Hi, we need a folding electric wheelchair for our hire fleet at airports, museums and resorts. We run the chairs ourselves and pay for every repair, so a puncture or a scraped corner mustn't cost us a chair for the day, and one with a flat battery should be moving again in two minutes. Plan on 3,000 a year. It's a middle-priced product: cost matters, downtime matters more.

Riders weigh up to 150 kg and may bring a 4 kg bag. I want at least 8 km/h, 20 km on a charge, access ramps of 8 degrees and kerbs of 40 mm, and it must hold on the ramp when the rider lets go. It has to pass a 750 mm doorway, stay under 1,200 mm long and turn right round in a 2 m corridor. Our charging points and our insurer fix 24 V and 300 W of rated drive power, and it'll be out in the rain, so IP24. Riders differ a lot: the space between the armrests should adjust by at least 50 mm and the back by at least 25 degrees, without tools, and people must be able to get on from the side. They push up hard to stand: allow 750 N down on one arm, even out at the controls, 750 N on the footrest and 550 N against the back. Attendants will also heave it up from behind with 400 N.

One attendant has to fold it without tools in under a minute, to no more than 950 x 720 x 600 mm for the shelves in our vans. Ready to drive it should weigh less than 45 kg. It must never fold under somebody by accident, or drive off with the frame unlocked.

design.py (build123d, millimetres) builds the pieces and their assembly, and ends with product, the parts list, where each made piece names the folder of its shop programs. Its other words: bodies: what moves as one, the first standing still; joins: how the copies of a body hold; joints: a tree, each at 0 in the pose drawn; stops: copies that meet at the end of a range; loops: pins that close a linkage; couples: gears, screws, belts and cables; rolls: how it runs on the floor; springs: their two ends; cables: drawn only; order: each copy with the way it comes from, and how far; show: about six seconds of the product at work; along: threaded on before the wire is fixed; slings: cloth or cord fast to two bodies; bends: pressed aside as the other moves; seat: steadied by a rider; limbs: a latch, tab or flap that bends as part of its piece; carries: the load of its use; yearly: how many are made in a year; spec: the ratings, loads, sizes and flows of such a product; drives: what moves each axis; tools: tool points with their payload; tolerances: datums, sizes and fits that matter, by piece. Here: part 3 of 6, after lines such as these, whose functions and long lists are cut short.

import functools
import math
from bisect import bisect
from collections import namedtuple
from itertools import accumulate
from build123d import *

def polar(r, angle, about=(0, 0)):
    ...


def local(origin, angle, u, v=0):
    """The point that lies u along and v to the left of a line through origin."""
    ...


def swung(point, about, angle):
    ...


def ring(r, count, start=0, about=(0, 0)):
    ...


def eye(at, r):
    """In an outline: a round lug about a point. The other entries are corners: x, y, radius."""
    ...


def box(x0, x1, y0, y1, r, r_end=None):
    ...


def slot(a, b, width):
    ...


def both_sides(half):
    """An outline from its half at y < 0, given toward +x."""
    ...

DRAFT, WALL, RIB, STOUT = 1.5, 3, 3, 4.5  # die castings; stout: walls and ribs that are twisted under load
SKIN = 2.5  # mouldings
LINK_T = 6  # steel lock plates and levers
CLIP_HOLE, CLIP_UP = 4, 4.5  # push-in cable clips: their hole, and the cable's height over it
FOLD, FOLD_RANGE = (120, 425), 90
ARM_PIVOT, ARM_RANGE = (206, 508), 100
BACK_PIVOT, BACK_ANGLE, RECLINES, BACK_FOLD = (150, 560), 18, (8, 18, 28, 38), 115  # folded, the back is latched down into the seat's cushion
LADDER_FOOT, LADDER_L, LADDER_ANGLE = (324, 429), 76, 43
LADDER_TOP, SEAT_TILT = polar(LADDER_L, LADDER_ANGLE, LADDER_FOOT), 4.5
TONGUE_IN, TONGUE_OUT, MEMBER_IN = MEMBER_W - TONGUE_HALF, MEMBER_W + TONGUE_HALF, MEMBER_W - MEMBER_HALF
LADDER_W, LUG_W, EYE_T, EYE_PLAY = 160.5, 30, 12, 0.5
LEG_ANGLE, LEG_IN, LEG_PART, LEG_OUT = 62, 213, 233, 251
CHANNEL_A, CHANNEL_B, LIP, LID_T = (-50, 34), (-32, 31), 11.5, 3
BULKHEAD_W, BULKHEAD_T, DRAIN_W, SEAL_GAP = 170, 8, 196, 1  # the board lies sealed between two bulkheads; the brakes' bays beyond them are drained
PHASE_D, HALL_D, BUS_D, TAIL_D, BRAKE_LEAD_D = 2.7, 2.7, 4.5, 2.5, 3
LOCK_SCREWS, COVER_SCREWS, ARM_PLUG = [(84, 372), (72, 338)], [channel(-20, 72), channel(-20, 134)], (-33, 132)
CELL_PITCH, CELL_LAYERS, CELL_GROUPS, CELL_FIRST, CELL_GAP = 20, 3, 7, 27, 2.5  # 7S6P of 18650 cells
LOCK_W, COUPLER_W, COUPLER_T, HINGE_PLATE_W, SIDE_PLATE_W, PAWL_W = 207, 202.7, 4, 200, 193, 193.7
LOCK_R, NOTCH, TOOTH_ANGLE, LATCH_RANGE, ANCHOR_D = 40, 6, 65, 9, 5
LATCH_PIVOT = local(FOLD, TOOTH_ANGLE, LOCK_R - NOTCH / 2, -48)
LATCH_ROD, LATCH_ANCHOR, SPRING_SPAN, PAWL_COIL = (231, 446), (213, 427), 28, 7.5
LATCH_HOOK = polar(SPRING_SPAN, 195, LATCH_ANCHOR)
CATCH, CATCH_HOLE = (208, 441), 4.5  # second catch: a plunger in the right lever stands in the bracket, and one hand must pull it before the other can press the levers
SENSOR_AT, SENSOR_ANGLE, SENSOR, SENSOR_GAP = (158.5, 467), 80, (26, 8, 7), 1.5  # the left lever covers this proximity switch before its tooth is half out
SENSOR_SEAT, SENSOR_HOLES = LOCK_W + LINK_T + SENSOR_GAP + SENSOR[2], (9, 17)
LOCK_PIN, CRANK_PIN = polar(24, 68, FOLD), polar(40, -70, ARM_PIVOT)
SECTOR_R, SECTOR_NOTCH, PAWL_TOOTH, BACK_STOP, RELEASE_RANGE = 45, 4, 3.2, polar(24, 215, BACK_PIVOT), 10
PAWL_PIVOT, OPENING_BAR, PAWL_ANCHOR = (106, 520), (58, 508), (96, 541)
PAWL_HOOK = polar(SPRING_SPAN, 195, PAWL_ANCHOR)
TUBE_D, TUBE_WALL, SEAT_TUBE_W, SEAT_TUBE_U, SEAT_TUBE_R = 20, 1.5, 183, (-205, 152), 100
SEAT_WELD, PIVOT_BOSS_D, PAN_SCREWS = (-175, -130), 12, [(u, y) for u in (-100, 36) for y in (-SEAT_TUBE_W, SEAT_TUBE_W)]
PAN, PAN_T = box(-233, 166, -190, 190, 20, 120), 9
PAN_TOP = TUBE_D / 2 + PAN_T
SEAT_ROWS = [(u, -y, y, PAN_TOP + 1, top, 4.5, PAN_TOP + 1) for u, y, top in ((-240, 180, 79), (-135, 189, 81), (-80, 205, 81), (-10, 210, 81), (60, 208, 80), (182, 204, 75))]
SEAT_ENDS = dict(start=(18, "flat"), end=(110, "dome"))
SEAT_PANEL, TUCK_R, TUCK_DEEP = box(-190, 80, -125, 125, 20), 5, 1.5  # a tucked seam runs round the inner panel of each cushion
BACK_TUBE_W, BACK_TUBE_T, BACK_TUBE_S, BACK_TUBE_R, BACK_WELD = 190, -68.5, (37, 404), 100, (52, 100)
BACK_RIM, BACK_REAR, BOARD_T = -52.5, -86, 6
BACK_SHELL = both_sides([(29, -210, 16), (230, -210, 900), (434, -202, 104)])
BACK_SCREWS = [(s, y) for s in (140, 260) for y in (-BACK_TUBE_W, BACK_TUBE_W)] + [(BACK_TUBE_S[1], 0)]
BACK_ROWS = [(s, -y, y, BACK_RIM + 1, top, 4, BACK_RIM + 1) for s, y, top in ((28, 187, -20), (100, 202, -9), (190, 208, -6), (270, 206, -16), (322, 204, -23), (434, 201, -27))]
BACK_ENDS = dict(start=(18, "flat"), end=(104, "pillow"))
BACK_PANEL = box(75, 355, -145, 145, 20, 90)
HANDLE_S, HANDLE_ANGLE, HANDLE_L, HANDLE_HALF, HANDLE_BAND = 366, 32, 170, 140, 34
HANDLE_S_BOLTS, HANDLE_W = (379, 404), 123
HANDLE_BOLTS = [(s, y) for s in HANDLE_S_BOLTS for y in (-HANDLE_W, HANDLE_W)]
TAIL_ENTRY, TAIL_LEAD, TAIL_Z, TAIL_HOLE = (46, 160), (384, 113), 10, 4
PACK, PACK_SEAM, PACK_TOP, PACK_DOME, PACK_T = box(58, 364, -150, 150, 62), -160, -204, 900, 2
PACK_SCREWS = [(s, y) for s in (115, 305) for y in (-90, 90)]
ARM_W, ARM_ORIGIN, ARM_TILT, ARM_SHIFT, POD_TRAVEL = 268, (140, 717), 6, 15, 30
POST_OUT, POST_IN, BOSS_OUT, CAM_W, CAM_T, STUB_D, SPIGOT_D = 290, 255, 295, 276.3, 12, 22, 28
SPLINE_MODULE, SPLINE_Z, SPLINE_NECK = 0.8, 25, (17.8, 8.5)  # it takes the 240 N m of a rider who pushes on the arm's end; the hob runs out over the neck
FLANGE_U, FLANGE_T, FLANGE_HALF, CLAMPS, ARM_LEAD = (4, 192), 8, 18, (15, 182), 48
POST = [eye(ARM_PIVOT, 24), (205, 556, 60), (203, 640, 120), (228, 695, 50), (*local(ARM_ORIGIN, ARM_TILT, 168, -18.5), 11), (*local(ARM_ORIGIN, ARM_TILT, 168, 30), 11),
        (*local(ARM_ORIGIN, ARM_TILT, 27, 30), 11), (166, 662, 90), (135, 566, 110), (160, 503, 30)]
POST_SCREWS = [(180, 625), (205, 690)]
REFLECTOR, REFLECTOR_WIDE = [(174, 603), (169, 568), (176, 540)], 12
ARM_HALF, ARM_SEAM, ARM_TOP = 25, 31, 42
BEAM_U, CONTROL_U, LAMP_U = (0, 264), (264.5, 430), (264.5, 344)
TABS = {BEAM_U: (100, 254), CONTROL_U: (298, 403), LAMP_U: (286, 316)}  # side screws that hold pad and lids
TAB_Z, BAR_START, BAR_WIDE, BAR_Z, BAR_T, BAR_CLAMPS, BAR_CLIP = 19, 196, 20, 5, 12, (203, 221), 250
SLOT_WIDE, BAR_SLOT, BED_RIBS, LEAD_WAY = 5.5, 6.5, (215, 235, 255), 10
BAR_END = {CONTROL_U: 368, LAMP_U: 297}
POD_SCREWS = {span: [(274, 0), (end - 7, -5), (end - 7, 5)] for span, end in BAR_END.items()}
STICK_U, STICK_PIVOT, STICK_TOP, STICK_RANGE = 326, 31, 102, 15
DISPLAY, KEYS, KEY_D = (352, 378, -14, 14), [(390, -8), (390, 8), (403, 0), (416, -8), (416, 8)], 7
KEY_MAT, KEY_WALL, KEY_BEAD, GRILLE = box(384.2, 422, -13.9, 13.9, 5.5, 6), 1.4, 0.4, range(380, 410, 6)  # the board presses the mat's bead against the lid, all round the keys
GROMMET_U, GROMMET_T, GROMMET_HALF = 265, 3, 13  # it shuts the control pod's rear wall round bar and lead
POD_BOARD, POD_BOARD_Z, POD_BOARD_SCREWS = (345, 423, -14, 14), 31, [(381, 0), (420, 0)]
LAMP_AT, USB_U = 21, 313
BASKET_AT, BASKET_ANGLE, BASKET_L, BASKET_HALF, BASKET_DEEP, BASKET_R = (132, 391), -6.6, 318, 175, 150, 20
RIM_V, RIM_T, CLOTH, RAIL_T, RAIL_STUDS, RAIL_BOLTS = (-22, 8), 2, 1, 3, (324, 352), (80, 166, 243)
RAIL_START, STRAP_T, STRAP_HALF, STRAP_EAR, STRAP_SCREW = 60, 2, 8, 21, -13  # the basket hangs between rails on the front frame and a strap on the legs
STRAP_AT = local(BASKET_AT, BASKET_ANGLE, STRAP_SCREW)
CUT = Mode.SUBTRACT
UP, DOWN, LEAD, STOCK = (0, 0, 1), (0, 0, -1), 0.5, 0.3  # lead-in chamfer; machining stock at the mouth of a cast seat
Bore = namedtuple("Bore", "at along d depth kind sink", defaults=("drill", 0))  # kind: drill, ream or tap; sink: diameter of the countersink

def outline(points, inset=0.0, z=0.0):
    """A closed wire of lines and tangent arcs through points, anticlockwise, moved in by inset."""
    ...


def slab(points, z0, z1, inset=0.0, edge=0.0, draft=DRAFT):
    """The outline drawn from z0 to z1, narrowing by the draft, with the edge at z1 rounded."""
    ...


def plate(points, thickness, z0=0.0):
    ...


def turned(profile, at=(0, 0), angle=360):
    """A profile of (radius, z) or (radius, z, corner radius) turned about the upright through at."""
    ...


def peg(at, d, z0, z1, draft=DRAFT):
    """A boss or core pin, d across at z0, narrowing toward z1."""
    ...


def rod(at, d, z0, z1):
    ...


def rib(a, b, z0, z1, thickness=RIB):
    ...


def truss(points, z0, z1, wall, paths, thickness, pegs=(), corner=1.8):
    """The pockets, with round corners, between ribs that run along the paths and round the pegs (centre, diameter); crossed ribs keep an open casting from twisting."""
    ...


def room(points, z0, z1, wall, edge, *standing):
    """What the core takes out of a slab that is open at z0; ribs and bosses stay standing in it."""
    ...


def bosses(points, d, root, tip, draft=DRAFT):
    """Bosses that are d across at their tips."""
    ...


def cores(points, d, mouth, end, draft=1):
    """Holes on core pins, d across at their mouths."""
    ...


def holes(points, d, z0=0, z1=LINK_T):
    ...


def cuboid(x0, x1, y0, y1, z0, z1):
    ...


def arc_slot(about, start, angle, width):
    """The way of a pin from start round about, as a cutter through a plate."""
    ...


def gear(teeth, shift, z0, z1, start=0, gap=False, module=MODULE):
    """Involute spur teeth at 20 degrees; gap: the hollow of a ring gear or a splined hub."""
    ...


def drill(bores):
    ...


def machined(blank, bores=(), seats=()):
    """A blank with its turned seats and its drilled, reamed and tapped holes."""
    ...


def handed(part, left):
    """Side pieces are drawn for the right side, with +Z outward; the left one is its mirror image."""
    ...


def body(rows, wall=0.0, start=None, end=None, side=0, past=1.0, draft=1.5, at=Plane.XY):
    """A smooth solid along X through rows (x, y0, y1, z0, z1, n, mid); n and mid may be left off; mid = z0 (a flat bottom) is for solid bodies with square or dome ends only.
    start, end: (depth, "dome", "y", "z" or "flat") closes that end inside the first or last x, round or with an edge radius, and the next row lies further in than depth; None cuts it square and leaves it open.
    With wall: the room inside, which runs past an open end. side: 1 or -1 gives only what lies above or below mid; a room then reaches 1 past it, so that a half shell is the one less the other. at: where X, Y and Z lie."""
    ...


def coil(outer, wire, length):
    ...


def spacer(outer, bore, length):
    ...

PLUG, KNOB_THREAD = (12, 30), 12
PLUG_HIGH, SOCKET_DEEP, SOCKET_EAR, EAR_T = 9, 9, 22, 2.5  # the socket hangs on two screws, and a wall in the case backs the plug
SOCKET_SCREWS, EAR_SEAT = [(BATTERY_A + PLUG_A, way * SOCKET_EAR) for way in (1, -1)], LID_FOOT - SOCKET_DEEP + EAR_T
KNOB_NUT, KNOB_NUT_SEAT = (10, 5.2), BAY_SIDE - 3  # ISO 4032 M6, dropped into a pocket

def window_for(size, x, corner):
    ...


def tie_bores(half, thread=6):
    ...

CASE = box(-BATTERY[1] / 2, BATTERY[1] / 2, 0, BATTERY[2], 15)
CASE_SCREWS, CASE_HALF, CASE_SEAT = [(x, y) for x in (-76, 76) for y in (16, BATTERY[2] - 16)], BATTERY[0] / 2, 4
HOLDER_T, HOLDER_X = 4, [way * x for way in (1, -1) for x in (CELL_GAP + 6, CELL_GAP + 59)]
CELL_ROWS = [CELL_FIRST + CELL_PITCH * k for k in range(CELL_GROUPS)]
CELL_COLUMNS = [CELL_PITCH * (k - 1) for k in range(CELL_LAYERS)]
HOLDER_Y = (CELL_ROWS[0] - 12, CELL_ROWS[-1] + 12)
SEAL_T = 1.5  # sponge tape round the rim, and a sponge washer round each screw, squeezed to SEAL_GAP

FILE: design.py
def make_battery_seal():
    with BuildPart() as tape:
        add(slab(CASE, SEAL_GAP / 2, SEAL_GAP / 2 - SEAL_T, draft=0))
        add(slab(CASE, SEAL_GAP / 2, SEAL_GAP / 2 - SEAL_T, inset=SKIN, draft=0), mode=CUT)
    return tape.part


def make_charging_socket():
    with BuildPart() as socket:
        add(turned([(0, -11), (3.2, -11), (3.2, -8), (4, -8), (4, 0), (6, 0), (6, 3, 1), (0, 3)]))
    return socket.part


def make_cell_holder():
    with BuildPart() as holder:
        add(slab(box(SKIN - CASE_HALF, CASE_HALF - SKIN, *HOLDER_Y, 2), 0, HOLDER_T, draft=0.6))
        cores([(x, y) for x in CELL_COLUMNS for y in CELL_ROWS], 18.55, 0, HOLDER_T, 0.6)
    return holder.part


def make_cell():
    with BuildPart() as cell:
        add(turned([(0, 0), (8.8, 0), (9.2, 0.5), (9.2, 63.3), (8.8, 63.8), (3.3, 63.8), (3.3, 65), (0, 65)]))
    return cell.part


def make_link_strip(groups):
    """Nickel ladder strip over one or two rows of cells."""
    with BuildPart() as strip:
        add([plate(slot((-CELL_PITCH, CELL_PITCH * k), (CELL_PITCH, CELL_PITCH * k), 8), 0.2) for k in range(groups)])
        if groups > 1:
            add([cuboid(x - 3, x + 3, 0, CELL_PITCH, 0, 0.2) for x in (-CELL_PITCH / 2, CELL_PITCH / 2)])
    return strip.part


def make_management_board():
    with BuildPart() as board:
        add(cuboid(-64, 64, 0, 1.6, -26, 26))
        add(cuboid(-45, 20, 1.6, 7, -20, 20))
        add(cuboid(28, 48, 1.6, 12, -6, 6))
    return board.part


def make_battery_plug():
    with BuildPart() as plug:
        add(cuboid(1 - PLUG[1] / 2, PLUG[1] / 2 - 1, 0, 3, 1 - PLUG[0] / 2, PLUG[0] / 2 - 1))
        add(cuboid(-PLUG[1] / 2 - 2, PLUG[1] / 2 + 2, 2.9, PLUG_HIGH, 1 - PLUG[0] / 2, PLUG[0] / 2 + 1))
    return plug.part


def make_battery_socket():
    with BuildPart() as socket:
        add(plate(box(-PLUG[0] / 2, PLUG[0] / 2, -PLUG[1] / 2, PLUG[1] / 2, 1), LID_T, -LID_T))
        add(plate(box(-PLUG[0] / 2 - 2, PLUG[0] / 2 + 2, -PLUG[1] / 2 - 2, PLUG[1] / 2 + 2, 1), SOCKET_DEEP, -LID_T - SOCKET_DEEP))
        ears = [(0, y) for _, y in SOCKET_SCREWS]
        add(plate(slot(*ears, 9), EAR_T, -LID_T - SOCKET_DEEP))
        holes(ears, 3.7, -LID_T - SOCKET_DEEP, 0)
    return socket.part


def make_locking_knob():
    with BuildPart() as knob:
        add(turned([(0, -KNOB_THREAD - 5), (1.2, -KNOB_THREAD - 5), (2, -KNOB_THREAD - 4.2), (2, -KNOB_THREAD), (3, -KNOB_THREAD), (3, 0), (7, 0), (7, 5), (12, 8), (12, 16, 3), (0, 16)]))
    return knob.part


# ================================================================ fold lock and seat linkage
def notch(about, r, angle, width, depth=NOTCH, lean=0):
    """lean: moved aside until the tooth bears on one flank."""
    return plate(box(r - depth, r + 5, -width / 2 - lean, width / 2 - lean, 0.5), LINK_T).moved(Pos(*about) * Rot(0, 0, angle))

def tooth(about, r, angle, width, depth=NOTCH):
    return plate(box(r - depth + 0.2, r + 4, -width / 2, width / 2, 0.6), LINK_T).moved(Pos(*about) * Rot(0, 0, angle))


# Lock plates, side plates and stubs are lightened: folded, they hang behind the rear axle
LOCK_WINDOWS = [[(70, 384, 1), (124, 476, 1), (60, 476, 1)], [(134, 423, 2), (149, 419, 2), (151, 430, 6), (145, 443, 2), (133, 432, 2)], [(89, 385, 2), (107, 391, 2), (108, 413, 2)]]
SIDE_WINDOWS = [[(191, 483, 3), (241, 486, 3), (170, 547, 3), (159, 529, 5)], [(158, 573, 2), (168, 568, 2), (168, 587, 3), (156, 594, 2)]]


@functools.cache
def lock_plate_blank():
    with BuildPart() as lock:
        add(plate([eye(FOLD, LOCK_R), (73, 388, 40), eye(LOCK_SCREWS[1], 11), (100, 376, 20)], LINK_T))
        add([plate(shape, LINK_T) for shape in LOCK_WINDOWS], mode=CUT)
        add([notch(FOLD, LOCK_R, angle, 8) for angle in (TOOTH_ANGLE, TOOTH_ANGLE - FOLD_RANGE)], mode=CUT)
        holes(LOCK_SCREWS, 9)
        holes([FOLD], 8.2)
    return lock.part


LOCK_PLATE_BORES = [Bore((*LOCK_PIN, LINK_T), DOWN, 6, 9, "tap"), Bore((*STRAP_AT, LINK_T), DOWN, 5, 8, "tap")]


def make_lock_plate():
    return machined(lock_plate_blank(), LOCK_PLATE_BORES)


FOLD_SLEEVE = (15.95, 8.4, LEG_PART - 0.5 - LOCK_W - LINK_T)


def make_fold_sleeve():
    return spacer(*FOLD_SLEEVE)


@functools.cache
def fold_lever_blank():
    head = polar(LOCK_R + 7, TOOTH_ANGLE, FOLD)
    with BuildPart() as lever:
        add(plate([eye(head, 6), (168, 442, 20), (173, 419, 10), eye(LATCH_HOOK, 7), (222, 418, 8), eye(LATCH_ROD, 9), (247, 472, 30), eye((252, 518), 5.5), (238, 475, 30), (224, 451, 6), (182, 451, 30)], LINK_T))
        add(tooth(FOLD, LOCK_R, TOOTH_ANGLE, 7.2))
        add(arc_slot(LATCH_PIVOT, LATCH_ANCHOR, LATCH_RANGE, ANCHOR_D + 0.3), mode=CUT)
        holes([LATCH_ROD], 6.6)
    return lever.part


FOLD_LEVER_BORES = [Bore((*LATCH_PIVOT, LINK_T), DOWN, 10, 7, "ream"), Bore((*LATCH_HOOK, LINK_T), DOWN, ANCHOR_D, 7, "ream"), Bore((*CATCH, LINK_T), DOWN, 6, 9, "tap")]


def make_fold_lever():
    return machined(fold_lever_blank(), FOLD_LEVER_BORES)


def make_latch_sensor():
    """It looks up along Z, over its origin."""
    long, wide, high = SENSOR
    with BuildPart() as sensor:
        add(plate(box(-wide / 2, long - wide / 2, -wide / 2, wide / 2, 1), high))
        holes([(u, 0) for u in SENSOR_HOLES], 3.2, 0, high)
    return sensor.part


ROD_D = 12


def make_tie_rod(half):
    with BuildPart() as bar:
        Cylinder(ROD_D / 2, 2 * half)
        drill(tie_bores(half))
    return bar.part


@functools.cache
def crank_blank():
    with BuildPart() as crank:
        add(plate([eye(CRANK_PIN, 10), eye(ARM_PIVOT, 22), eye(BACK_PIVOT, 12), (192, 489, 20)], LINK_T))
        holes([ARM_PIVOT], SPIGOT_D + 0.2)
    return crank.part


CRANK_BORES = [Bore((*at, LINK_T), DOWN, d, 9, "tap") for at, d in ((CRANK_PIN, 6), (BACK_PIVOT, 8))]


def make_seat_crank():
    return machined(crank_blank(), CRANK_BORES)


STUB_END = CAM_W + CAM_T
WELD_BEVEL = 4  # filled by the weld, so that the crank's face stays flat; the jig clocks the spline to the crank
SPLINE_W = STUB_END - 10
JOURNAL_END = SPLINE_W - SPLINE_NECK[1]
ARM_STUB_PROFILE = [(SPIGOT_D / 2 - WELD_BEVEL, LOCK_W), (SPIGOT_D / 2, LOCK_W + WELD_BEVEL), (SPIGOT_D / 2, LOCK_W + LINK_T), (STUB_D / 2 - 0.03, LOCK_W + LINK_T), (STUB_D / 2 - 0.03, JOURNAL_END)]
ARM_STUB_BORES = [Bore((0, 0, STUB_END), DOWN, 6, 12, "tap"), Bore((0, 0, LOCK_W), UP, 12, 50)]


def make_arm_stub():
    with BuildPart() as stub:
        add(turned([(0, LOCK_W), *ARM_STUB_PROFILE, (SPLINE_NECK[0] / 2, JOURNAL_END), (SPLINE_NECK[0] / 2, SPLINE_W), (0, SPLINE_W)]))
        add(gear(SPLINE_Z, 0, SPLINE_W, STUB_END, module=SPLINE_MODULE))
        drill(ARM_STUB_BORES)
    return stub.part


@functools.cache
def coupler_blank():
    with BuildPart() as link:
        add(plate(slot(LOCK_PIN, CRANK_PIN, 18), COUPLER_T))
    return link.part


COUPLER_BORES = [Bore((*at, COUPLER_T), DOWN, 10, 5, "ream") for at in (LOCK_PIN, CRANK_PIN)]


def make_coupler():
    return machined(coupler_blank(), COUPLER_BORES)


@functools.cache
def ladder_casting():
    ends, step = [(0, 0), (LADDER_L, 0)], (LADDER_L - 16) / 3
    with BuildPart() as ladder:
        for way in (1, -1):
            add(slab(slot(*ends, 18.6), 0, way * EYE_T / 2))
        for k in range(3):
            add([slab(box(9.5 + k * step, 6.5 + (k + 1) * step, -5.6, 5.6, 2), way * EYE_T / 2, 0, inset=-0.16) for way in (1, -1)], mode=CUT)
        cores(ends, 9.6, EYE_T / 2, -EYE_T / 2)
    return ladder.part


LADDER_BORES = [Bore((x, 0, EYE_T / 2), DOWN, 10, 13, "ream") for x in (0, LADDER_L)]


def make_ladder_link():
    return machined(ladder_casting(), LADDER_BORES)


# ================================================================ seat
SIDE_FOOT = [local(LADDER_TOP, SEAT_TILT, u) for u in SEAT_WELD]
BACK_RANGE = (-BACK_FOLD, RECLINES[-1] - BACK_ANGLE)


@functools.cache
def side_plate_blank():
    with BuildPart() as side:
        add(rod(BACK_PIVOT, 2 * SECTOR_R, 0, LINK_T))
        add(cuboid(BACK_PIVOT[0] + 26, 300, 500, 620, 0, LINK_T), mode=CUT)
        add(plate([eye(SIDE_FOOT[0], 11), eye(SIDE_FOOT[1], 11), (170, 563, 2), (148, 524, 2)], LINK_T))
        add([plate(shape, LINK_T) for shape in SIDE_WINDOWS], mode=CUT)
        add([notch(BACK_PIVOT, SECTOR_R, 180 + angle, PAWL_TOOTH + 0.5, SECTOR_NOTCH, 0.23) for angle in (*(r - BACK_ANGLE for r in RECLINES), -BACK_FOLD)], mode=CUT)
        add(arc_slot(BACK_PIVOT, swung(BACK_STOP, BACK_PIVOT, BACK_RANGE[0]), BACK_RANGE[1] - BACK_RANGE[0], 8.3), mode=CUT)
    return side.part


SIDE_PLATE_BORES = [Bore((*BACK_PIVOT, LINK_T), DOWN, 10, 7, "ream")]


def make_side_plate():
    return machined(side_plate_blank(), SIDE_PLATE_BORES)


def u_tube(start, end, half, radius, across, upright):
    """A U of tube in the XY plane, open toward -X, with holes across its legs (x, d) and upright ones (x, y, d)."""
    with BuildPart() as tube:
        with BuildLine() as path:
            FilletPolyline((start, -half), (end, -half), (end, half), (start, half), radius=radius)
        with BuildSketch(Plane((start, -half, 0), z_dir=(1, 0, 0))):
            Circle(TUBE_D / 2)
            Circle(TUBE_D / 2 - TUBE_WALL, mode=CUT)
        sweep(path=path.line)
        add([rod((x, 0), d, -250, 250).moved(Rot(90, 0, 0)) for x, d in across] + [rod((x, y), d, -TUBE_D, TUBE_D) for x, y, d in upright], mode=CUT)
    return tube.part


SEAT_TUBE = (*SEAT_TUBE_U, SEAT_TUBE_W, SEAT_TUBE_R, [(0, PIVOT_BOSS_D + 0.2)], [(*at, 3.4) for at in PAN_SCREWS])


def make_seat_tube():
    return u_tube(*SEAT_TUBE)


PIVOT_BOSS_L = TUBE_D + 3
PIVOT_BOSS_BORES = [Bore((0, 0, 0), UP, 8, 17, "tap")]


def make_pivot_boss():
    """Welded through the seat tube; it takes the ladder link's screw."""
    return machined(rod((0, 0), PIVOT_BOSS_D, 0, PIVOT_BOSS_L), PIVOT_BOSS_BORES)


PAN_BORES = [Bore((*at, PAN_T), DOWN, 4.5, PAN_T + 1) for at in PAN_SCREWS]


def make_seat_pan():
    return machined(plate(PAN, PAN_T), PAN_BORES)


@functools.cache
def padding(back, wall):
    rows, ends = (BACK_ROWS, BACK_ENDS) if back else (SEAT_ROWS, SEAT_ENDS)
    return body(rows, wall, side=1, draft=3, **ends)


@functools.cache
def seam_line(back):
    """The inner panel's outline, laid on the cushion."""
    spots = outline(BACK_PANEL if back else SEAT_PANEL).positions([k / 120 for k in range(120)])
    tops = [max((hit for hit, _ in padding(back, 0).find_intersection_points(Axis(spot, UP))), key=lambda hit: hit.Z) for spot in spots]
    line = Edge.make_spline([top + Vector(0, 0, TUCK_R - TUCK_DEEP) for top in tops], periodic=True)
    return Wire([line.trim(k / 24, (k + 1) / 24) for k in range(24)])


@functools.cache
def cushion(back, wall):
    line = seam_line(back)
    tuck = Solid.sweep(Face(Wire.make_circle(TUCK_R + wall, Plane(line @ 0, x_dir=UP, z_dir=line % 0))), line, mode=line.moved(Pos(0, 0, 10)))
    return padding(back, wall).cut(tuck).solids()[0]


def cushion_cover(back):
    with BuildPart() as cover:
        add(cushion(back, 0))
        add(cushion(back, CLOTH), mode=CUT)
    return cover.part


def make_seat_foam():
    with BuildPart() as foam:
        add(cushion(False, CLOTH))
        cores(PAN_SCREWS, 10, PAN_TOP, PAN_TOP + 4, 5)
    return foam.part


def make_seat_cover():
    return cushion_cover(False)


# ================================================================ back
def on_back(s, t):
    return local(BACK_PIVOT, 90 + BACK_ANGLE, s, -t)


HINGE_FOOT = [on_back(s, BACK_TUBE_T) for s in BACK_WELD]


@functools.cache
def hinge_plate_blank():
    with BuildPart() as hinge:
        add(plate([eye(PAWL_PIVOT, 11), eye(BACK_PIVOT, 15), (88, 596, 40), eye(HINGE_FOOT[1], 9.5), eye(HINGE_FOOT[0], 9.6), (86, 562, 20)], LINK_T))
    return hinge.part


HINGE_PLATE_BORES = [Bore((*at, LINK_T), DOWN, d, 7, "ream") for at, d in ((BACK_PIVOT, 10), (BACK_STOP, 8), (PAWL_ANCHOR, ANCHOR_D))] + [Bore((*PAWL_PIVOT, LINK_T), DOWN, 6, 9, "tap")]


def make_hinge_plate():
    return machined(hinge_plate_blank(), HINGE_PLATE_BORES)


@functools.cache
def back_pawl_blank():
    head = polar(SECTOR_R + 5.5, 180, BACK_PIVOT)
    with BuildPart() as pawl:
        add(plate([eye(PAWL_PIVOT, 10), (106, 540, 20), eye(head, 4.6), (88, 542, 8), eye(PAWL_HOOK, 6), (59, 520, 4), eye((44, 530), 4), eye(OPENING_BAR, 8), (82, 521, 12)], LINK_T))
        add(tooth(BACK_PIVOT, SECTOR_R, 180, PAWL_TOOTH, SECTOR_NOTCH))
        add(arc_slot(PAWL_PIVOT, PAWL_ANCHOR, -RELEASE_RANGE, ANCHOR_D + 0.3), mode=CUT)
        holes([OPENING_BAR], 6.6)
    return pawl.part


BACK_PAWL_BORES = [Bore((*PAWL_PIVOT, LINK_T), DOWN, 10, 7, "ream"), Bore((*PAWL_HOOK, LINK_T), DOWN, ANCHOR_D, 7, "ream")]


def make_back_pawl():
    return machined(back_pawl_blank(), BACK_PAWL_BORES)


PAWL_SPRING = (PAWL_COIL, 1, SPRING_SPAN - ANCHOR_D)  # 14 N as fitted, nearly four times what lifts the weight of a latch; 29 N released


def make_pawl_spring():
    return coil(*PAWL_SPRING)


BACK_TUBE = (*BACK_TUBE_S, BACK_TUBE_W, BACK_TUBE_R, [], [(*at, 3.4) for at in BACK_SCREWS])


def make_back_tube():
    return u_tube(*BACK_TUBE)


HANDLE_PLATE_T = 5
HANDLE_PLATE = box(HANDLE_S_BOLTS[0] - 8, HANDLE_S_BOLTS[1] + 7, HANDLE_W - 7, HANDLE_W + 23, 4)
HANDLE_PLATE_BORES = [Bore((s, HANDLE_W, HANDLE_PLATE_T), DOWN, 5, 7, "tap") for s in HANDLE_S_BOLTS]


def make_handle_plate():
    """Welded to the back tube; the handle's screws go through the shell into it."""
    return machined(plate(HANDLE_PLATE, HANDLE_PLATE_T), HANDLE_PLATE_BORES)


def shell_notches():
    """The hinge plates pass through the bottom of the shell."""
    return [slab(box(20, 50, way * 196 - 11, way * 196 + 11, 1), BACK_RIM, BACK_RIM - 23) for way in (1, -1)]


SHELL_SEAT = BACK_TUBE_T - TUBE_D / 2 - SKIN


def make_back_shell():
    floor = BACK_REAR + SKIN
    with BuildPart() as shell:
        add(slab(BACK_SHELL, BACK_RIM, BACK_REAR, edge=10))
        add(room(BACK_SHELL, BACK_RIM, BACK_REAR, SKIN, 10, *[rib((60, y), (375, y), BACK_REAR, floor + 10, 1.6) for y in (-108, -40, 40, 108)],
                 *[rib((s, -170), (s, 170), BACK_REAR, floor + 8, 1.6) for s in (60, 200)], *bosses(BACK_SCREWS, 13.5, BACK_REAR, SHELL_SEAT + SKIN), *bosses(PACK_SCREWS, 7, BACK_REAR, floor + 8)), mode=CUT)
        add(shell_notches(), mode=CUT)
        cores(BACK_SCREWS, 9.4, BACK_REAR, SHELL_SEAT)
        cores(BACK_SCREWS, 4.6, SHELL_SEAT + SKIN, SHELL_SEAT)
        cores(PACK_SCREWS, 3.4, floor + 8, BACK_REAR, 0.5)
        holes(HANDLE_BOLTS, 5.5, BACK_REAR, floor)
        holes([TAIL_ENTRY, TAIL_LEAD], TAIL_HOLE, BACK_REAR, floor)
    return shell.part


def make_back_board():
    with BuildPart() as board:
        add(plate(both_sides([(36, -180, 8), (115, -180, 8), (125, -200, 8), (280, -200, 100), (422, -195, 100)]), BOARD_T))
        holes(BACK_SCREWS, 4.5, 0, BOARD_T)
    return board.part


def make_back_foam():
    with BuildPart() as foam:
        add(cushion(True, CLOTH))
        cores(BACK_SCREWS, 10, BACK_RIM, BACK_RIM + 4, 5)
    return foam.part


def make_back_cover():
    return cushion_cover(True)


BOW = both_sides([(-12, -HANDLE_HALF, 1), (HANDLE_L, -HANDLE_HALF, 125)]) + both_sides([(-12, HANDLE_BAND - HANDLE_HALF, 1), (HANDLE_L - HANDLE_BAND + 2, HANDLE_BAND - HANDLE_HALF, 92)])[::-1]
HANDLE_FACE = Plane((0, 0, 0), x_dir=(0, 1, 0), z_dir=(math.cos(math.radians(HANDLE_ANGLE)), 0, -math.sin(math.radians(HANDLE_ANGLE))))  # where it lies on the shell
HANDLE_FOOT = 4.5


def on_handle(s, y):
    return HANDLE_FACE.from_local_coords((y, s - HANDLE_S, 0))


def bow(inset, foot):
    """The handle's body or its hollow: a drafted bow under a sloping top, cut off at the shell."""
    top = Plane((0, 0, 44 - inset), z_dir=(0.1, 0, 1))
    solid = slab(BOW, 0, 60, inset=inset).split(top, Keep.BOTTOM).split(Plane((-5, 0, 0), z_dir=(1, 0, 0)), Keep.TOP)
    crown = solid.faces().sort_by(Axis.Z)[-1]
    return solid.fillet(8 - inset, [e for e in crown.edges() if e.center().X > -4]).split(HANDLE_FACE.offset(foot), Keep.TOP)


@functools.cache
def handle_moulding():
    with BuildPart() as handle:
        add(bow(0, 0))
        add(bow(WALL, HANDLE_FOOT), mode=CUT)
    return handle.part


HANDLE_BORES = [Bore(tuple(on_handle(*at)), tuple(HANDLE_FACE.z_dir), d, 5.5) for at, d in (*[(at, 5.5) for at in HANDLE_BOLTS], (TAIL_LEAD, TAIL_HOLE))] + [
    Bore((HANDLE_L, 0, TAIL_Z), (-1, 0, 0), TAIL_HOLE, 5)]


def make_handle():
    return machined(handle_moulding(), HANDLE_BORES)


def make_tail_lamp():
    with BuildPart() as strip:
        add(slab(BOW, 0, 16, inset=-1.8))
        add(slab(BOW, 0, 16, inset=-0.03), mode=CUT)
        add(cuboid(HANDLE_L - 24, HANDLE_L + 5, -85, 85, 5, 15), mode=Mode.INTERSECT)
    return strip.part


def pack_half(inset, lid):
    if not lid:
        return slab(PACK, PACK_SEAM, BACK_REAR - inset, inset=inset, edge=14 - inset, draft=5)
    dome = Solid.make_sphere(PACK_DOME - inset).moved(Pos((PACK[0][0] + PACK[1][0]) / 2, 0, PACK_TOP + PACK_DOME) * Rot(0, 90, 0) * Rot(0, 0, 180))
    block = slab(PACK, PACK_SEAM - 4, PACK_TOP - 1, inset=inset, draft=5).intersect(dome).solids()[0]
    return block.fillet(18 - inset, block.faces().filter_by(GeomType.SPHERE)[0].edges())


def pack_shell(lid):
    with BuildPart() as half:
        add(pack_half(0, lid))
        add(pack_half(PACK_T, lid), mode=CUT)
    return half.part


PACK_BORES = [Bore((*at, BACK_REAR), DOWN, 4.5, 3) for at in PACK_SCREWS]


def make_pack_base():
    return machined(pack_shell(False), PACK_BORES)


def make_pack_lid():
    return pack_shell(True)


def make_zip():
    with BuildPart() as tape:
        add([slab(PACK, PACK_SEAM + 5, PACK_SEAM - 9, inset=-1.2, draft=0), slab(PACK, PACK_SEAM + 1, PACK_SEAM - 5, inset=-2.4, draft=0)])  # tapes and coil
        add([slab(PACK, PACK_SEAM + 5, PACK_SEAM - 9, inset=PACK_T, draft=0), slab(PACK, PACK_SEAM, PACK_SEAM + 5, draft=0), slab(PACK, PACK_SEAM - 4, PACK_SEAM - 9, draft=0)], mode=CUT)
    return tape.part


# ================================================================ arms
POST_HUB, POCKET_FLOOR, POCKET_D, STOP_RIB = TONGUE_OUT + 0.4, CAM_W - 0.3, 43, 35
POST_LEAD = (155, 522)
POST_WEBS = [[(160, 508), (205, 553), (143, 578), (202, 612), (162, 646), (208, 667), (168, 690)], [(190, 525), (145, 545), (202, 582), (151, 615), (203, 640), (167, 668), (228, 698), (252, 722), (270, 707)],
             [local(ARM_ORIGIN, ARM_TILT, u, 1.3 - FLANGE_T) for u in FLANGE_U]]
ARM_PLANE = Location(Plane((*ARM_ORIGIN, ARM_W), x_dir=(*polar(1, ARM_TILT), 0), z_dir=(*polar(1, ARM_TILT + 90), 0)))


def wedge(r0, r1, start, end, radius):
    return [(*polar(r0, start), radius), (*polar(r1, start), radius), (*polar(r1 * 1.1, (start + end) / 2), radius), (*polar(r1, end), radius), (*polar(r0, end), radius)]


def reflector_shape(z0, z1, width):
    with BuildSketch(Plane.XY.offset(z0)) as strip:
        with BuildLine():
            bend = ThreePointArc(*REFLECTOR)
        SlotArc(bend, width)
    return Solid.extrude(strip.sketch.face(), (0, 0, z1 - z0))


@functools.cache
def post_casting():
    flange = [(*local(ARM_ORIGIN, ARM_TILT, u, v), 1) for u, v in ((FLANGE_U[0], -FLANGE_T), (FLANGE_U[1], -FLANGE_T), (FLANGE_U[1], 0.05), (FLANGE_U[1] - 9, 0.6), (FLANGE_U[0], 0.6))]
    with BuildPart() as post:
        add([post_body(ARM_W, POST_OUT, 0, 9), peg(ARM_PIVOT, 51, ARM_W, BOSS_OUT)])
        hollow = post_body(ARM_W, POST_OUT - WALL, STOUT, 6, 0.1 - FLANGE_T)
        cells = truss(POST, ARM_W, POST_OUT, STOUT - 0.6, POST_WEBS, WALL - 0.4, [(ARM_PIVOT, 54), *[(at, 7) for at in POST_SCREWS]], 2.2)
        add([pocket for cell in cells if (common := cell.intersect(hollow)) for pocket in common.solids()], mode=CUT)
        add([slab(flange, ARM_W, ARM_W + way * FLANGE_HALF, draft=1) for way in (1, -1)])
        add(peg(ARM_PIVOT, POCKET_D + 0.8, BOSS_OUT, POCKET_FLOOR), mode=CUT)
        add([slab(wedge(15.2, 22.5, -STOP_RIB / 2, STOP_RIB / 2, 0.8), POCKET_FLOOR, POCKET_FLOOR + CAM_T).moved(Pos(*ARM_PIVOT) * Rot(0, 0, a)) for a in (0, 180)])
        cores(ring(19.4, 2, 0, ARM_PIVOT), 4.2, POCKET_FLOOR + CAM_T, POCKET_FLOOR - 1, 1.5)
        add(peg(ARM_PIVOT, 45, ARM_W, POCKET_FLOOR - STOUT, 2).cut(*[rib(ARM_PIVOT, at, POCKET_FLOOR, ARM_W - 1, STOUT) for at in ring(26, 6, 5, ARM_PIVOT)]).solids(), mode=CUT)
        add(bosses([ARM_PIVOT], 31, POCKET_FLOOR - 3, POST_HUB, 1))
        cores([ARM_PIVOT], 24.7, POST_HUB, POCKET_FLOOR, 0.5)
        cores(POST_SCREWS, 3, ARM_W, ARM_W + 12, 0.6)
        add(reflector_shape(POST_OUT - 0.8, POST_OUT + 1, REFLECTOR_WIDE + 0.4), mode=CUT)
    return post.part


def post_body(z0, z1, inset, edge, top=-FLANGE_T / 2):
    """The post's outline runs on past the flange, and is cut off at it, above the arc of its front corner."""
    end = Plane((*local(ARM_ORIGIN, ARM_TILT, 0, top), z0), z_dir=(*polar(1, ARM_TILT + 90), math.copysign(0.02, z1 - z0)))
    return slab(POST, z0, z1, inset=inset, edge=edge).split(end, Keep.BOTTOM)


POST_BORES = [Bore((*ARM_PIVOT, POST_HUB), UP, 25, 49, "ream", 26), *[Bore((*local(ARM_ORIGIN, ARM_TILT, u), ARM_W), (*polar(1, ARM_TILT - 90), 0), d, FLANGE_T + 1) for u, d in ((CLAMPS[0], 5.3), (CLAMPS[1], 5.3), (ARM_LEAD, LEAD_WAY))]]


def make_arm_post(left=False):
    with BuildPart() as post:
        add(post_casting())
        add(cuboid(-20, 220, -30, 30, 0, 5).moved(ARM_PLANE), mode=CUT)
        drill(POST_BORES)
    return handed(post.part, left)


def post_cover_notch():
    return slab(box(POST_LEAD[0] - 14, POST_LEAD[0] + 8, POST_LEAD[1] - 7, POST_LEAD[1] + 7, 1), ARM_W, ARM_W - 7)


POST_COVER_SEAT = ARM_W - SKIN


def make_post_cover(left=False):
    barrel = POST_HUB + 1
    with BuildPart() as cover:
        add(post_body(ARM_W, POST_IN, 0, 7, -FLANGE_T - 0.2))
        add(peg(ARM_PIVOT, 51, ARM_W, barrel))
        add([post_body(ARM_W, POST_IN + SKIN, SKIN, 4.5, 0), peg(ARM_PIVOT, 51 - 2 * SKIN, ARM_W, barrel + SKIN)], mode=CUT)
        holes([ARM_PIVOT], 32, barrel, barrel + SKIN)
        add(post_cover_notch(), mode=CUT)
        add(bosses(POST_SCREWS, 10.6, POST_IN + 1, ARM_W, 1))
        cores(POST_SCREWS, 7.4, POST_IN, POST_COVER_SEAT)
        cores(POST_SCREWS, 3.9, ARM_W, POST_COVER_SEAT)
    return handed(cover.part, left)


def make_reflector():
    with BuildPart() as lens:
        add(reflector_shape(0, 2, REFLECTOR_WIDE))
    return lens.part


def make_arm_stop():
    """Its two lobes lie against the post's ribs, with the arm down and with it up."""
    with BuildPart() as cam:
        with BuildSketch():
            Circle(20.8)
            with PolarLocations(0, 2):
                Polygon((0, 0), *(polar(50, -STOP_RIB / 2 - 0.1 + (STOP_RIB + ARM_RANGE + 0.2) * f) for f in (0, 0.5, 1)), align=None, mode=CUT)
            Circle(14.3)
        extrude(amount=CAM_T)
        add(gear(SPLINE_Z, 0, 0, CAM_T, gap=True, module=SPLINE_MODULE), mode=CUT)
    return cam.part


def make_boss_cap():
    r, low = POCKET_D / 2 + 0.4, STUB_END + 1
    with BuildPart() as cap:
        add(turned([(0, BOSS_OUT + 2), (r + 0.04, BOSS_OUT + 2, 1.2), (r + 0.04, BOSS_OUT), (r - 0.11, low), (r - 1.8, low), (r - 2, BOSS_OUT - 0.3), (0, BOSS_OUT - 0.3)]))
        add([peg(at, 1.6, BOSS_OUT, low, 3) for at in ring(r - 0.5, 8)])  # crush ribs
    return cap.part


def arm_slab(span, z0, z1, inset, edge):
    """Beam and pod run on as one shape; each ends flat where it faces the other."""
    rear, front = (span[0], span[1] + 50) if span == BEAM_U else (span[0] - 50, span[1])
    near = (span[0] - 50, span[1]) if span == BEAM_U else (span[0], span[1] + 50)
    whole = slab(box(rear, front, -ARM_HALF, ARM_HALF, 13, 21), z0, z1, inset, edge)
    return whole.intersect(slab(box(*near, -50, 50, 5), z0, z1, inset)).solids()[0]


def bar_notch(span):
    """The pod's bar and lead pass through the facing ends of beam and pod."""
    if span == CONTROL_U:
        return slab(box(span[0] - 3, GROMMET_U + GROMMET_T + 1, -GROMMET_HALF, GROMMET_HALF, 0.5), ARM_SEAM, WALL)
    return slab(box(BEAM_U[1] - 8, BEAM_U[1] + 8, -BAR_WIDE / 2 - 1, BAR_WIDE / 2 + 1, 1), ARM_SEAM, BAR_Z)


TAB_Y = ARM_HALF - (ARM_SEAM - TAB_Z) * math.tan(math.radians(DRAFT))
TAB_FACE, TAB_T = 20.8, 6


def trough(span):
    """The floor is thicker where the pod's bar lies on it."""
    edge = 5 if span == BEAM_U else 12
    beds = [(BAR_START - 2, span[1] + 2)] if span == BEAM_U else [(span[0] - 2, BAR_END[span] + 1)] if span == LAMP_U else [(span[0] - 2, 286), (BAR_END[span] - 20, BAR_END[span] + 5)]
    thick = [TABS[span]] if span == BEAM_U else [(u, u) for u in TABS[span]]  # the beam's walls are thick all the way between its tabs, for a rider who pushes on the pod
    pads = [slab(box(a - 6, b + 6, *sorted((way * (TAB_FACE - 0.1), way * 31)), 1), 0, ARM_SEAM + 1, draft=0.55) for a, b in thick for way in (1, -1)]
    pads += [slab(box(*bed, -30, 30, 1), 0, BAR_Z) for bed in beds]
    with BuildPart() as shell:
        add(arm_slab(span, ARM_SEAM, 0, 0, edge))
        add(arm_slab(span, ARM_SEAM, WALL, SKIN, 1.5 if span == BEAM_U else edge - SKIN).cut(*pads), mode=CUT)
        add(bar_notch(span), mode=CUT)
    return shell.part


def tab_bores(span, d, y):
    return [Bore((u, way * y, TAB_Z), (0, -way, 0), d, 7) for u in TABS[span] for way in (1, -1)]


def lid(span, rim=ARM_SEAM):
    """A pad or lid, with four tabs that reach down inside the trough."""
    with BuildPart() as cover:
        add(arm_slab(span, rim, ARM_TOP, 0, 7))
        webs = [rib((u, -30), (u, 30), ARM_TOP, ARM_SEAM + 0.5, 2.4) for u in range(20, 240, 20) if span == BEAM_U]
        hollow = arm_slab(span, rim, ARM_TOP - SKIN, SKIN, 7 - SKIN)
        add(hollow.cut(*webs) if webs else hollow, mode=CUT)
        add([slab(box(u - 3, u + 3, *sorted((way * (TAB_FACE - TAB_T - 0.2), way * (TAB_FACE + 0.05))), 1), ARM_TOP - 2.2, TAB_Z - 5, draft=0.55) for u in TABS[span] for way in (1, -1)])
    return cover.part


@functools.cache
def arm_beam_casting():
    with BuildPart() as beam:
        add(trough(BEAM_U))
        add([rib((u, way * (BAR_WIDE / 2 + 2.2)), (u, way * (ARM_HALF - 3.5)), WALL, TAB_Z - 6) for u in BED_RIBS for way in (1, -1)])  # they carry the pod's bar into the walls
        spare = SLOT_WIDE / 2 - 2.6  # the slots end on their screws
        add([plate(slot((u, spare - ARM_SHIFT), (u, ARM_SHIFT - spare), d), WALL) for u, d in ((CLAMPS[0], SLOT_WIDE), (CLAMPS[1], SLOT_WIDE), (ARM_LEAD, 8))], mode=CUT)
        add(slab(slot((BAR_CLAMPS[0] + spare, 0), (BAR_CLAMPS[1] + POD_TRAVEL - spare, 0), BAR_SLOT), BAR_Z, 0, draft=0), mode=CUT)
    return beam.part


def make_arm_beam():
    return machined(arm_beam_casting(), tab_bores(BEAM_U, 3.2, TAB_Y + 0.2))


CLAMP_T, LEAD_HOLE = 5, (6, 10)


@functools.cache
def clamp_bar_blank():
    with BuildPart() as bar:
        add(plate(slot((CLAMPS[0], 0), (CLAMPS[1], 0), 10), CLAMP_T))
        add(plate(slot(*[(ARM_LEAD + way * (LEAD_HOLE[1] - LEAD_HOLE[0]) / 2, 0) for way in (-1, 1)], LEAD_HOLE[0]), CLAMP_T), mode=CUT)  # passes the pod's plug
    return bar.part


CLAMP_BAR_BORES = [Bore((u, 0, CLAMP_T), DOWN, 5, 7, "tap") for u in CLAMPS]


def make_clamp_bar():
    return machined(clamp_bar_blank(), CLAMP_BAR_BORES)


def pad_bores(span):
    return tab_bores(span, 2.3, TAB_FACE + 0.4)


def make_arm_pad():
    return machined(lid(BEAM_U), pad_bores(BEAM_U))


def pod_bar_bores(span):
    return [Bore((*at, BAR_Z), UP, d, BAR_T + 2, "tap") for d, spots in ((6, [(u, 0) for u in BAR_CLAMPS]), (4, POD_SCREWS[span])) for at in spots] + [
        Bore((BAR_CLIP, 0, BAR_Z + BAR_T), DOWN, CLIP_HOLE, 5.5)]


def make_pod_bar(span):
    return machined(cuboid(BAR_START, BAR_END[span], -BAR_WIDE / 2, BAR_WIDE / 2, BAR_Z, BAR_Z + BAR_T), pod_bar_bores(span))


USB = (26, 18)


@functools.cache
def pod_moulding(span):
    with BuildPart() as pod:
        add(trough(span))
        cores(POD_SCREWS[span], 4.7, BAR_Z, 0)
        if span == LAMP_U:
            add(plate(window_for(USB, USB_U, 2), WALL), mode=CUT)
        else:
            add([plate(slot((u, -7), (u, 7), 2.5), WALL) for u in GRILLE], mode=CUT)  # sounder grille
    return pod.part


def pod_bores(span):
    return tab_bores(span, 3.2, TAB_Y + 0.2) + [Bore((span[1] + 0.1, 0, LAMP_AT), (-1, 0, 0), 16, 4)] * (span == LAMP_U)


def make_pod_shell(span):
    return machined(pod_moulding(span), pod_bores(span))


def make_sounder_membrane():
    with BuildPart() as film:
        add(plate(box(GRILLE[0] - 5, GRILLE[-1] + 5, -11, 11, 2), 0.2, WALL))
    return film.part


LID_UNDER, STICK_SCREWS = ARM_TOP - SKIN, [(STICK_U - 13, 0), (STICK_U + 13, 0)]
LID_RIM, LEAD_Z, BOARD_BOSS_D = ARM_SEAM + SEAL_GAP, BAR_Z + BAR_T + CLIP_UP, 5.4


def make_pod_seal():
    with BuildPart() as tape:
        add(arm_slab(CONTROL_U, LID_RIM, LID_RIM - SEAL_T, 0, 0))
        add(arm_slab(CONTROL_U, LID_RIM, LID_RIM - SEAL_T, SKIN, 0), mode=CUT)
    return tape.part


GROMMET_SQUEEZE = 0.25
GROMMET_TOP = GROMMET_HALF + GROMMET_SQUEEZE

GROMMET_FOOT = GROMMET_TOP - (ARM_SEAM - WALL) * math.tan(math.radians(DRAFT))
POD_GROMMET = [(-GROMMET_FOOT, WALL - GROMMET_SQUEEZE, 0.5), (GROMMET_FOOT, WALL - GROMMET_SQUEEZE, 0.5), (GROMMET_TOP, ARM_SEAM, 0.5), (-GROMMET_TOP, ARM_SEAM, 0.5)]
GROMMET_WINDOW = box(GROMMET_SQUEEZE - BAR_WIDE / 2, BAR_WIDE / 2 - GROMMET_SQUEEZE, BAR_Z + GROMMET_SQUEEZE, BAR_Z + BAR_T - GROMMET_SQUEEZE, 0.5)


def make_pod_grommet():
    """X runs across the pod and Y up it. The slit by which the lead goes in is left out"""
    with BuildPart() as grommet:
        add(plate(POD_GROMMET, GROMMET_T))
        add(plate(GROMMET_WINDOW, GROMMET_T), mode=CUT)
        holes([(0, LEAD_Z)], BUS_D, 0, GROMMET_T)
    return grommet.part


@functools.cache
def control_lid_moulding():
    with BuildPart() as cover:
        add(lid(CONTROL_U, LID_RIM))
        add(bosses(POD_BOARD_SCREWS, BOARD_BOSS_D, LID_UNDER + 0.5, POD_BOARD_Z + 1.6))
        cores(POD_BOARD_SCREWS, 1.85, POD_BOARD_Z + 1.6, LID_UNDER + 0.7, 0.5)
        for points, d in (([(STICK_U, 0)], 16), (STICK_SCREWS, 3.4), (KEYS, KEY_D + 0.4)):
            holes(points, d, LID_UNDER, ARM_TOP)
        add([plate(box(*DISPLAY, 2), 1, ARM_TOP - 1), slab(box(*DISPLAY, 3), LID_UNDER, ARM_TOP, inset=2, draft=0)], mode=CUT)
    return cover.part


def make_control_lid():
    return machined(control_lid_moulding(), pad_bores(CONTROL_U))


def make_lamp_lid():
    return machined(lid(LAMP_U), pad_bores(LAMP_U))


def make_display_window():
    with BuildPart() as window:
        add(slab(box(*DISPLAY, 2), 0, 1, inset=0.15, draft=0))
    return window.part


KEY_STEM, KEY_WEB = POD_BOARD_Z + 1.6 + 2.6, KEY_D / 2 + 0.3


def make_keypad():
    """A wall under the mat's edge stands on the board, and a bead over it is squeezed against the lid; both run round behind the front screw's boss."""
    mat, boss, bay = LID_UNDER - 1, POD_BOARD_SCREWS[1], BOARD_BOSS_D + 0.4
    with BuildPart() as keys:
        for z0, z1 in ((mat, POD_BOARD_Z + 1.6), (mat, LID_UNDER + KEY_BEAD)):
            add(slab(KEY_MAT, z0, z1))
        for z0, z1 in ((mat, POD_BOARD_Z + 1.6), (LID_UNDER, LID_UNDER + KEY_BEAD)):
            add(slab(KEY_MAT, z0, z1, inset=KEY_WALL, draft=-DRAFT).cut(peg(boss, bay + 2 * KEY_WALL, z0, z1)), mode=CUT)
        add([peg(boss, bay, mat, z, -DRAFT) for z in (POD_BOARD_Z, ARM_TOP)], mode=CUT)
        add([peg(at, KEY_D, LID_UNDER, ARM_TOP + 1.2) for at in KEYS] + [peg(at, 4, mat, KEY_STEM) for at in KEYS])
    return keys.part


def make_pod_board():
    with BuildPart() as board:
        add(plate(box(*POD_BOARD, 0), 1.6))
        holes(POD_BOARD_SCREWS, 2.7, 0, 1.6)
    return board.part


def make_display():
    with BuildPart() as module:
        add(cuboid(DISPLAY[0], DISPLAY[1], DISPLAY[2] + 1, DISPLAY[3] - 1, LID_UNDER - 2.5, LID_UNDER))
    return module.part


def make_joystick_base():
    reach = 2.5 / math.cos(math.radians(STICK_RANGE)) + (LID_UNDER - STICK_PIVOT) * math.tan(math.radians(STICK_RANGE))
    with BuildPart() as base:
        add(plate(box(-16, 16, -15, 15, 3), 22, LID_UNDER - 22))
        add(turned([(0, STICK_PIVOT), (2.59, STICK_PIVOT), (reach + 0.03, LID_UNDER), (0, LID_UNDER)]), mode=CUT)
        with Locations((0, 0, STICK_PIVOT)):
            Sphere(6.05, mode=CUT)
        holes([(u - STICK_U, y) for u, y in STICK_SCREWS], 3, LID_UNDER - 8, LID_UNDER)
    return base.part


STICK_END = STICK_TOP - 5


def make_joystick_shaft():
    with BuildPart() as stick:
        add(rod((0, 0), 5, STICK_PIVOT, STICK_END))
        with Locations((0, 0, STICK_PIVOT)):
            Sphere(6)
    return stick.part


KNOB_FOOT = 71


def make_joystick_knob():
    with BuildPart() as knob:
        add(turned([(0, STICK_TOP), (8.6, STICK_TOP, 2.5), (5.5, KNOB_FOOT + 4), (5.4, KNOB_FOOT), (2.4, KNOB_FOOT), (2.35, STICK_END), (0, STICK_END)]))
    return knob.part


def make_joystick_boot():
    steps = [(20, ARM_TOP), (19.5, ARM_TOP + 6, 2), (14.5, ARM_TOP + 7), (13.5, ARM_TOP + 13, 2), (9.5, ARM_TOP + 14), (8, ARM_TOP + 21, 2), (4.2, ARM_TOP + 22), (4, KNOB_FOOT)]
    with BuildPart() as boot:
        add(turned(steps + [(2.35, KNOB_FOOT), (2.35, KNOB_FOOT - 1)] + [(max(r - 1.5, 2.55), z - 1.5 * (z > ARM_TOP)) for r, z, *_ in reversed(steps[:-1])]))
    return boot.part


def make_head_lamp():
    with BuildPart() as lamp:
        add(turned([(0, -14), (8, -14), (8, 0), (9, 0), (9, 1.5, 0.6), (0, 2.5)]))
    return lamp.part


def make_usb_module():
    with BuildPart() as module:
        add(plate(box(-USB[0] / 2, USB[0] / 2, -USB[1] / 2, USB[1] / 2, 2), 24))
        add(plate(box(-USB[0] / 2 - 1.5, USB[0] / 2 + 1.5, -USB[1] / 2 - 1.5, USB[1] / 2 + 1.5, 2), 1, -1))
        add([cuboid(-8.5, -3.4, -6.25, 6.25, -1, 9), plate(slot((6, -2.9), (6, 2.9), 2.6), 7, -1)], mode=CUT)  # USB-A and USB-C
    return module.part


# ================================================================ basket
def make_basket_rail():
    with BuildPart() as rail:
        add(plate(slot((RAIL_START, 0), (RAIL_STUDS[1] + 3, 0), 15), RAIL_T))
        holes([(u, 0) for u in RAIL_STUDS], 5.5, 0, RAIL_T)
        holes([(u, 0) for u in RAIL_BOLTS], 4.5, 0, RAIL_T)
    return rail.part


def make_basket_strap():
    with BuildPart() as strap:
        add(plate(both_sides([(-STRAP_EAR, -LOCK_W, 0), (0, -LOCK_W, 2 * STRAP_T)]) + both_sides([(-STRAP_EAR, STRAP_T - LOCK_W, 0), (-STRAP_T, STRAP_T - LOCK_W, STRAP_T)])[::-1], 2 * STRAP_HALF, -STRAP_HALF))
        add(rod((STRAP_SCREW, 0), 5.5, -LOCK_W, LOCK_W).moved(Rot(90, 0, 0)), mode=CUT)
    return strap.part


def basket_band(start, low, high, thickness):
    """Cloth that runs round the basket's front, from start on one side to start on the other."""
    half = lambda inset: both_sides([(start, inset - BASKET_HALF, 0), (BASKET_L - inset, inset - BASKET_HALF, BASKET_R - inset)])
    return plate(half(0) + half(thickness)[::-1], high - low, low)


def make_basket_rim():
    with BuildPart() as rim:
        add(basket_band(CLOTH, *RIM_V, RIM_T))
        add([rod((u, 0), 4.5, -200, 200).moved(Rot(90, 0, 0)) for u in RAIL_BOLTS], mode=CUT)
    return rim.part


MESH_WING, BELLY_R, BELLY_SLOPE = 230, 40, 8
BELLY_CORNER = (0, -BASKET_DEEP - BASKET_L * math.tan(math.radians(BELLY_SLOPE)))


def make_basket_mesh():
    with BuildPart() as mesh:
        add(basket_band(MESH_WING, CLOTH - BASKET_DEEP, RIM_V[0], CLOTH))
    return mesh.part


def make_basket_belly():
    """Rear wall and floor in one panel, drawn in the side view."""
    rise, slope = CLOTH / math.cos(math.radians(BELLY_SLOPE)), math.tan(math.radians(BELLY_SLOPE))
    with BuildPart() as belly:
        add(plate([(0, RIM_V[1], 0), (*BELLY_CORNER, BELLY_R), (BASKET_L, -BASKET_DEEP, 0), (*polar(CLOTH, 90 + BELLY_SLOPE, (BASKET_L, -BASKET_DEEP)), 0),
                   (CLOTH, BELLY_CORNER[1] + rise + CLOTH * slope, BELLY_R - CLOTH), (CLOTH, RIM_V[1], 0)], 2 * BASKET_HALF, -BASKET_HALF))
    return belly.part


BASKET_SIDE = [(0, 6, 3), (*BELLY_CORNER, BELLY_R), (BASKET_L - BASKET_R, -BASKET_DEEP - BASKET_R * math.tan(math.radians(BELLY_SLOPE)), 4), (BASKET_L - BASKET_R, -60, 90), (256, -22, 10), (256, 6, 3)]


def make_basket_side():
    with BuildPart() as side:
        add(plate(BASKET_SIDE, CLOTH))
        holes([(u, 0) for u in RAIL_BOLTS], 4.5, 0, CLOTH)
    return side.part


# ================================================================ standard parts
HEADS = {"ISO4762": {3: (5.5, 3, 2.5), 4: (7, 4, 3), 5: (8.5, 5, 4), 6: (10, 6, 5), 8: (13, 8, 6)}, "ISO7380": {3: (5.7, 1.65, 2), 4: (7.6, 2.2, 2.5), 5: (9.5, 2.75, 3), 6: (10.5, 3.3, 4), 8: (14, 4.4, 5)},
         "TAPPING": {2.2: (4.2, 1.8, 1.5), 2.9: (5.5, 2.4, 2), 3.5: (6.6, 2.9, 2.5), 4.2: (8, 3.5, 3)}}  # diameter, height, socket
NUTS = {"ISO10511": {4: (7, 5), 5: (8, 6.2), 6: (10, 7), 8: (13, 9.2), 12: (18, 14.4)}, "ISO4035": {8: (13, 4)}, "ISO4032": {6: KNOB_NUT}}
SHOULDER_SCREWS = {"Shoulder screw 10x4.5": (10, 4.5, 6, 6), "Shoulder screw 10x6.5 M6": (10, 6.5, 6, 6), "Shoulder screw 10x6.5": (10, 6.5, 8, 10), "Shoulder screw 10x12.5": (10, 12.5, 8, 14), "Shoulder screw 10x14": (10, 14.2, 8, 10),
                   "Shoulder screw 10x14.5": (10, 14.5, 8, 14), "Shoulder screw 10x28.5": (10, 28.5, 8, 14), "Shoulder screw 10x86": (10, 86, 8, 14)}  # shoulder's diameter and length, thread and its length
WASHERS = {6: (6.4, 12, 1.6), 8: (8.4, 16, 1.6), 12: (13, 24, 2.5)}  # ISO 7089
RACE, RACE_PLAY, BALL_TRACK = 0.32, 0.06, 0.5


def hexagon(af, z0, z1):
    return plate([(*at, 0) for at in ring(af / math.sqrt(3), 6)], z1 - z0, z0)


def make_screw(standard, d, length):
    across, high, key = HEADS[standard][d]
    tip = [(0.1 * d, -length), (d / 2, 0.8 * d - length)] if standard == "TAPPING" else [(0.4 * d, -length), (d / 2, 0.1 * d - length)]
    head = [(across / 2, high - 0.1 * d), (across / 2 - 0.1 * d, high)] if standard == "ISO4762" else [(across / 2, 0.3 * high), (0.39 * across, 0.75 * high), (0.24 * across, high)]
    with BuildPart() as screw:
        add(turned([(0, -length), *tip, (d / 2, 0), (across / 2, 0), *head, (0, high)]))
        add(hexagon(key, 0.45 * high, high), mode=CUT)
    return screw.part


def make_shoulder_screw(d, shoulder, thread, length):
    """Low head; Z = 0 is the end of the shoulder."""
    with BuildPart() as screw:
        add(turned([(0, -length), (0.4 * thread, -length), (thread / 2, 0.1 * thread - length), (thread / 2, 0), (d / 2 - 0.025, 0), (d / 2 - 0.025, shoulder), (0.7 * d, shoulder), (0.7 * d, shoulder + 2), (0.7 * d - 0.5, shoulder + 2.5), (0, shoulder + 2.5)]))
        add(hexagon(d / 2, shoulder, shoulder + 2.5), mode=CUT)
    return screw.part


def make_thumb_screw():
    with BuildPart() as screw:
        add(turned([(0, -16), (2, -16), (2.5, -15.5), (2.5, 0), (4.5, 0), (3.2, 2), (3.2, 9), (6, 10), (6, 15, 1.5), (0, 15)]))
    return screw.part


def make_nut(standard, d):
    af, high = NUTS[standard][d]
    with BuildPart() as nut:
        add(hexagon(af, 0, 0.74 * high if standard == "ISO10511" else high))
        add(rod((0, 0), af - 0.8, 0, high))
        holes([(0, 0)], d, 0, high)
    return nut.part


def make_ring(bore, outer, width):
    """A washer or a plain bush."""
    return coil(outer, (outer - bore) / 2, width)


def make_inner_ring(bore, outer, width):
    return make_ring(bore, bore + RACE * (outer - bore), width)


def make_outer_ring(bore, outer, width):
    return make_ring(bore + RACE * (outer - bore) + RACE_PLAY, outer, width)


def make_floating_ring(bore, outer, width, inner):
    """A ring of a bearing that must carry thrust by its row of balls, drawn as a bead in a groove: the 6800 passes the washer's push to the shaft, and the 6811 keeps the wheel on its neck."""
    with BuildPart() as race:
        add((make_inner_ring if inner else make_outer_ring)(bore, outer, width))
        with Locations((0, 0, width / 2)):
            Torus((bore + RACE * (outer - bore)) / 2, BALL_TRACK + (0 if inner else RACE_PLAY / 2), mode=Mode.ADD if inner else CUT)
    return race.part


def make_dowel(d, length):
    with BuildPart() as pin:
        add(turned([(0, 0), (0.4 * d, 0), (d / 2, 0.1 * d), (d / 2, length - 0.1 * d), (0.4 * d, length), (0, length)]))
    return pin.part
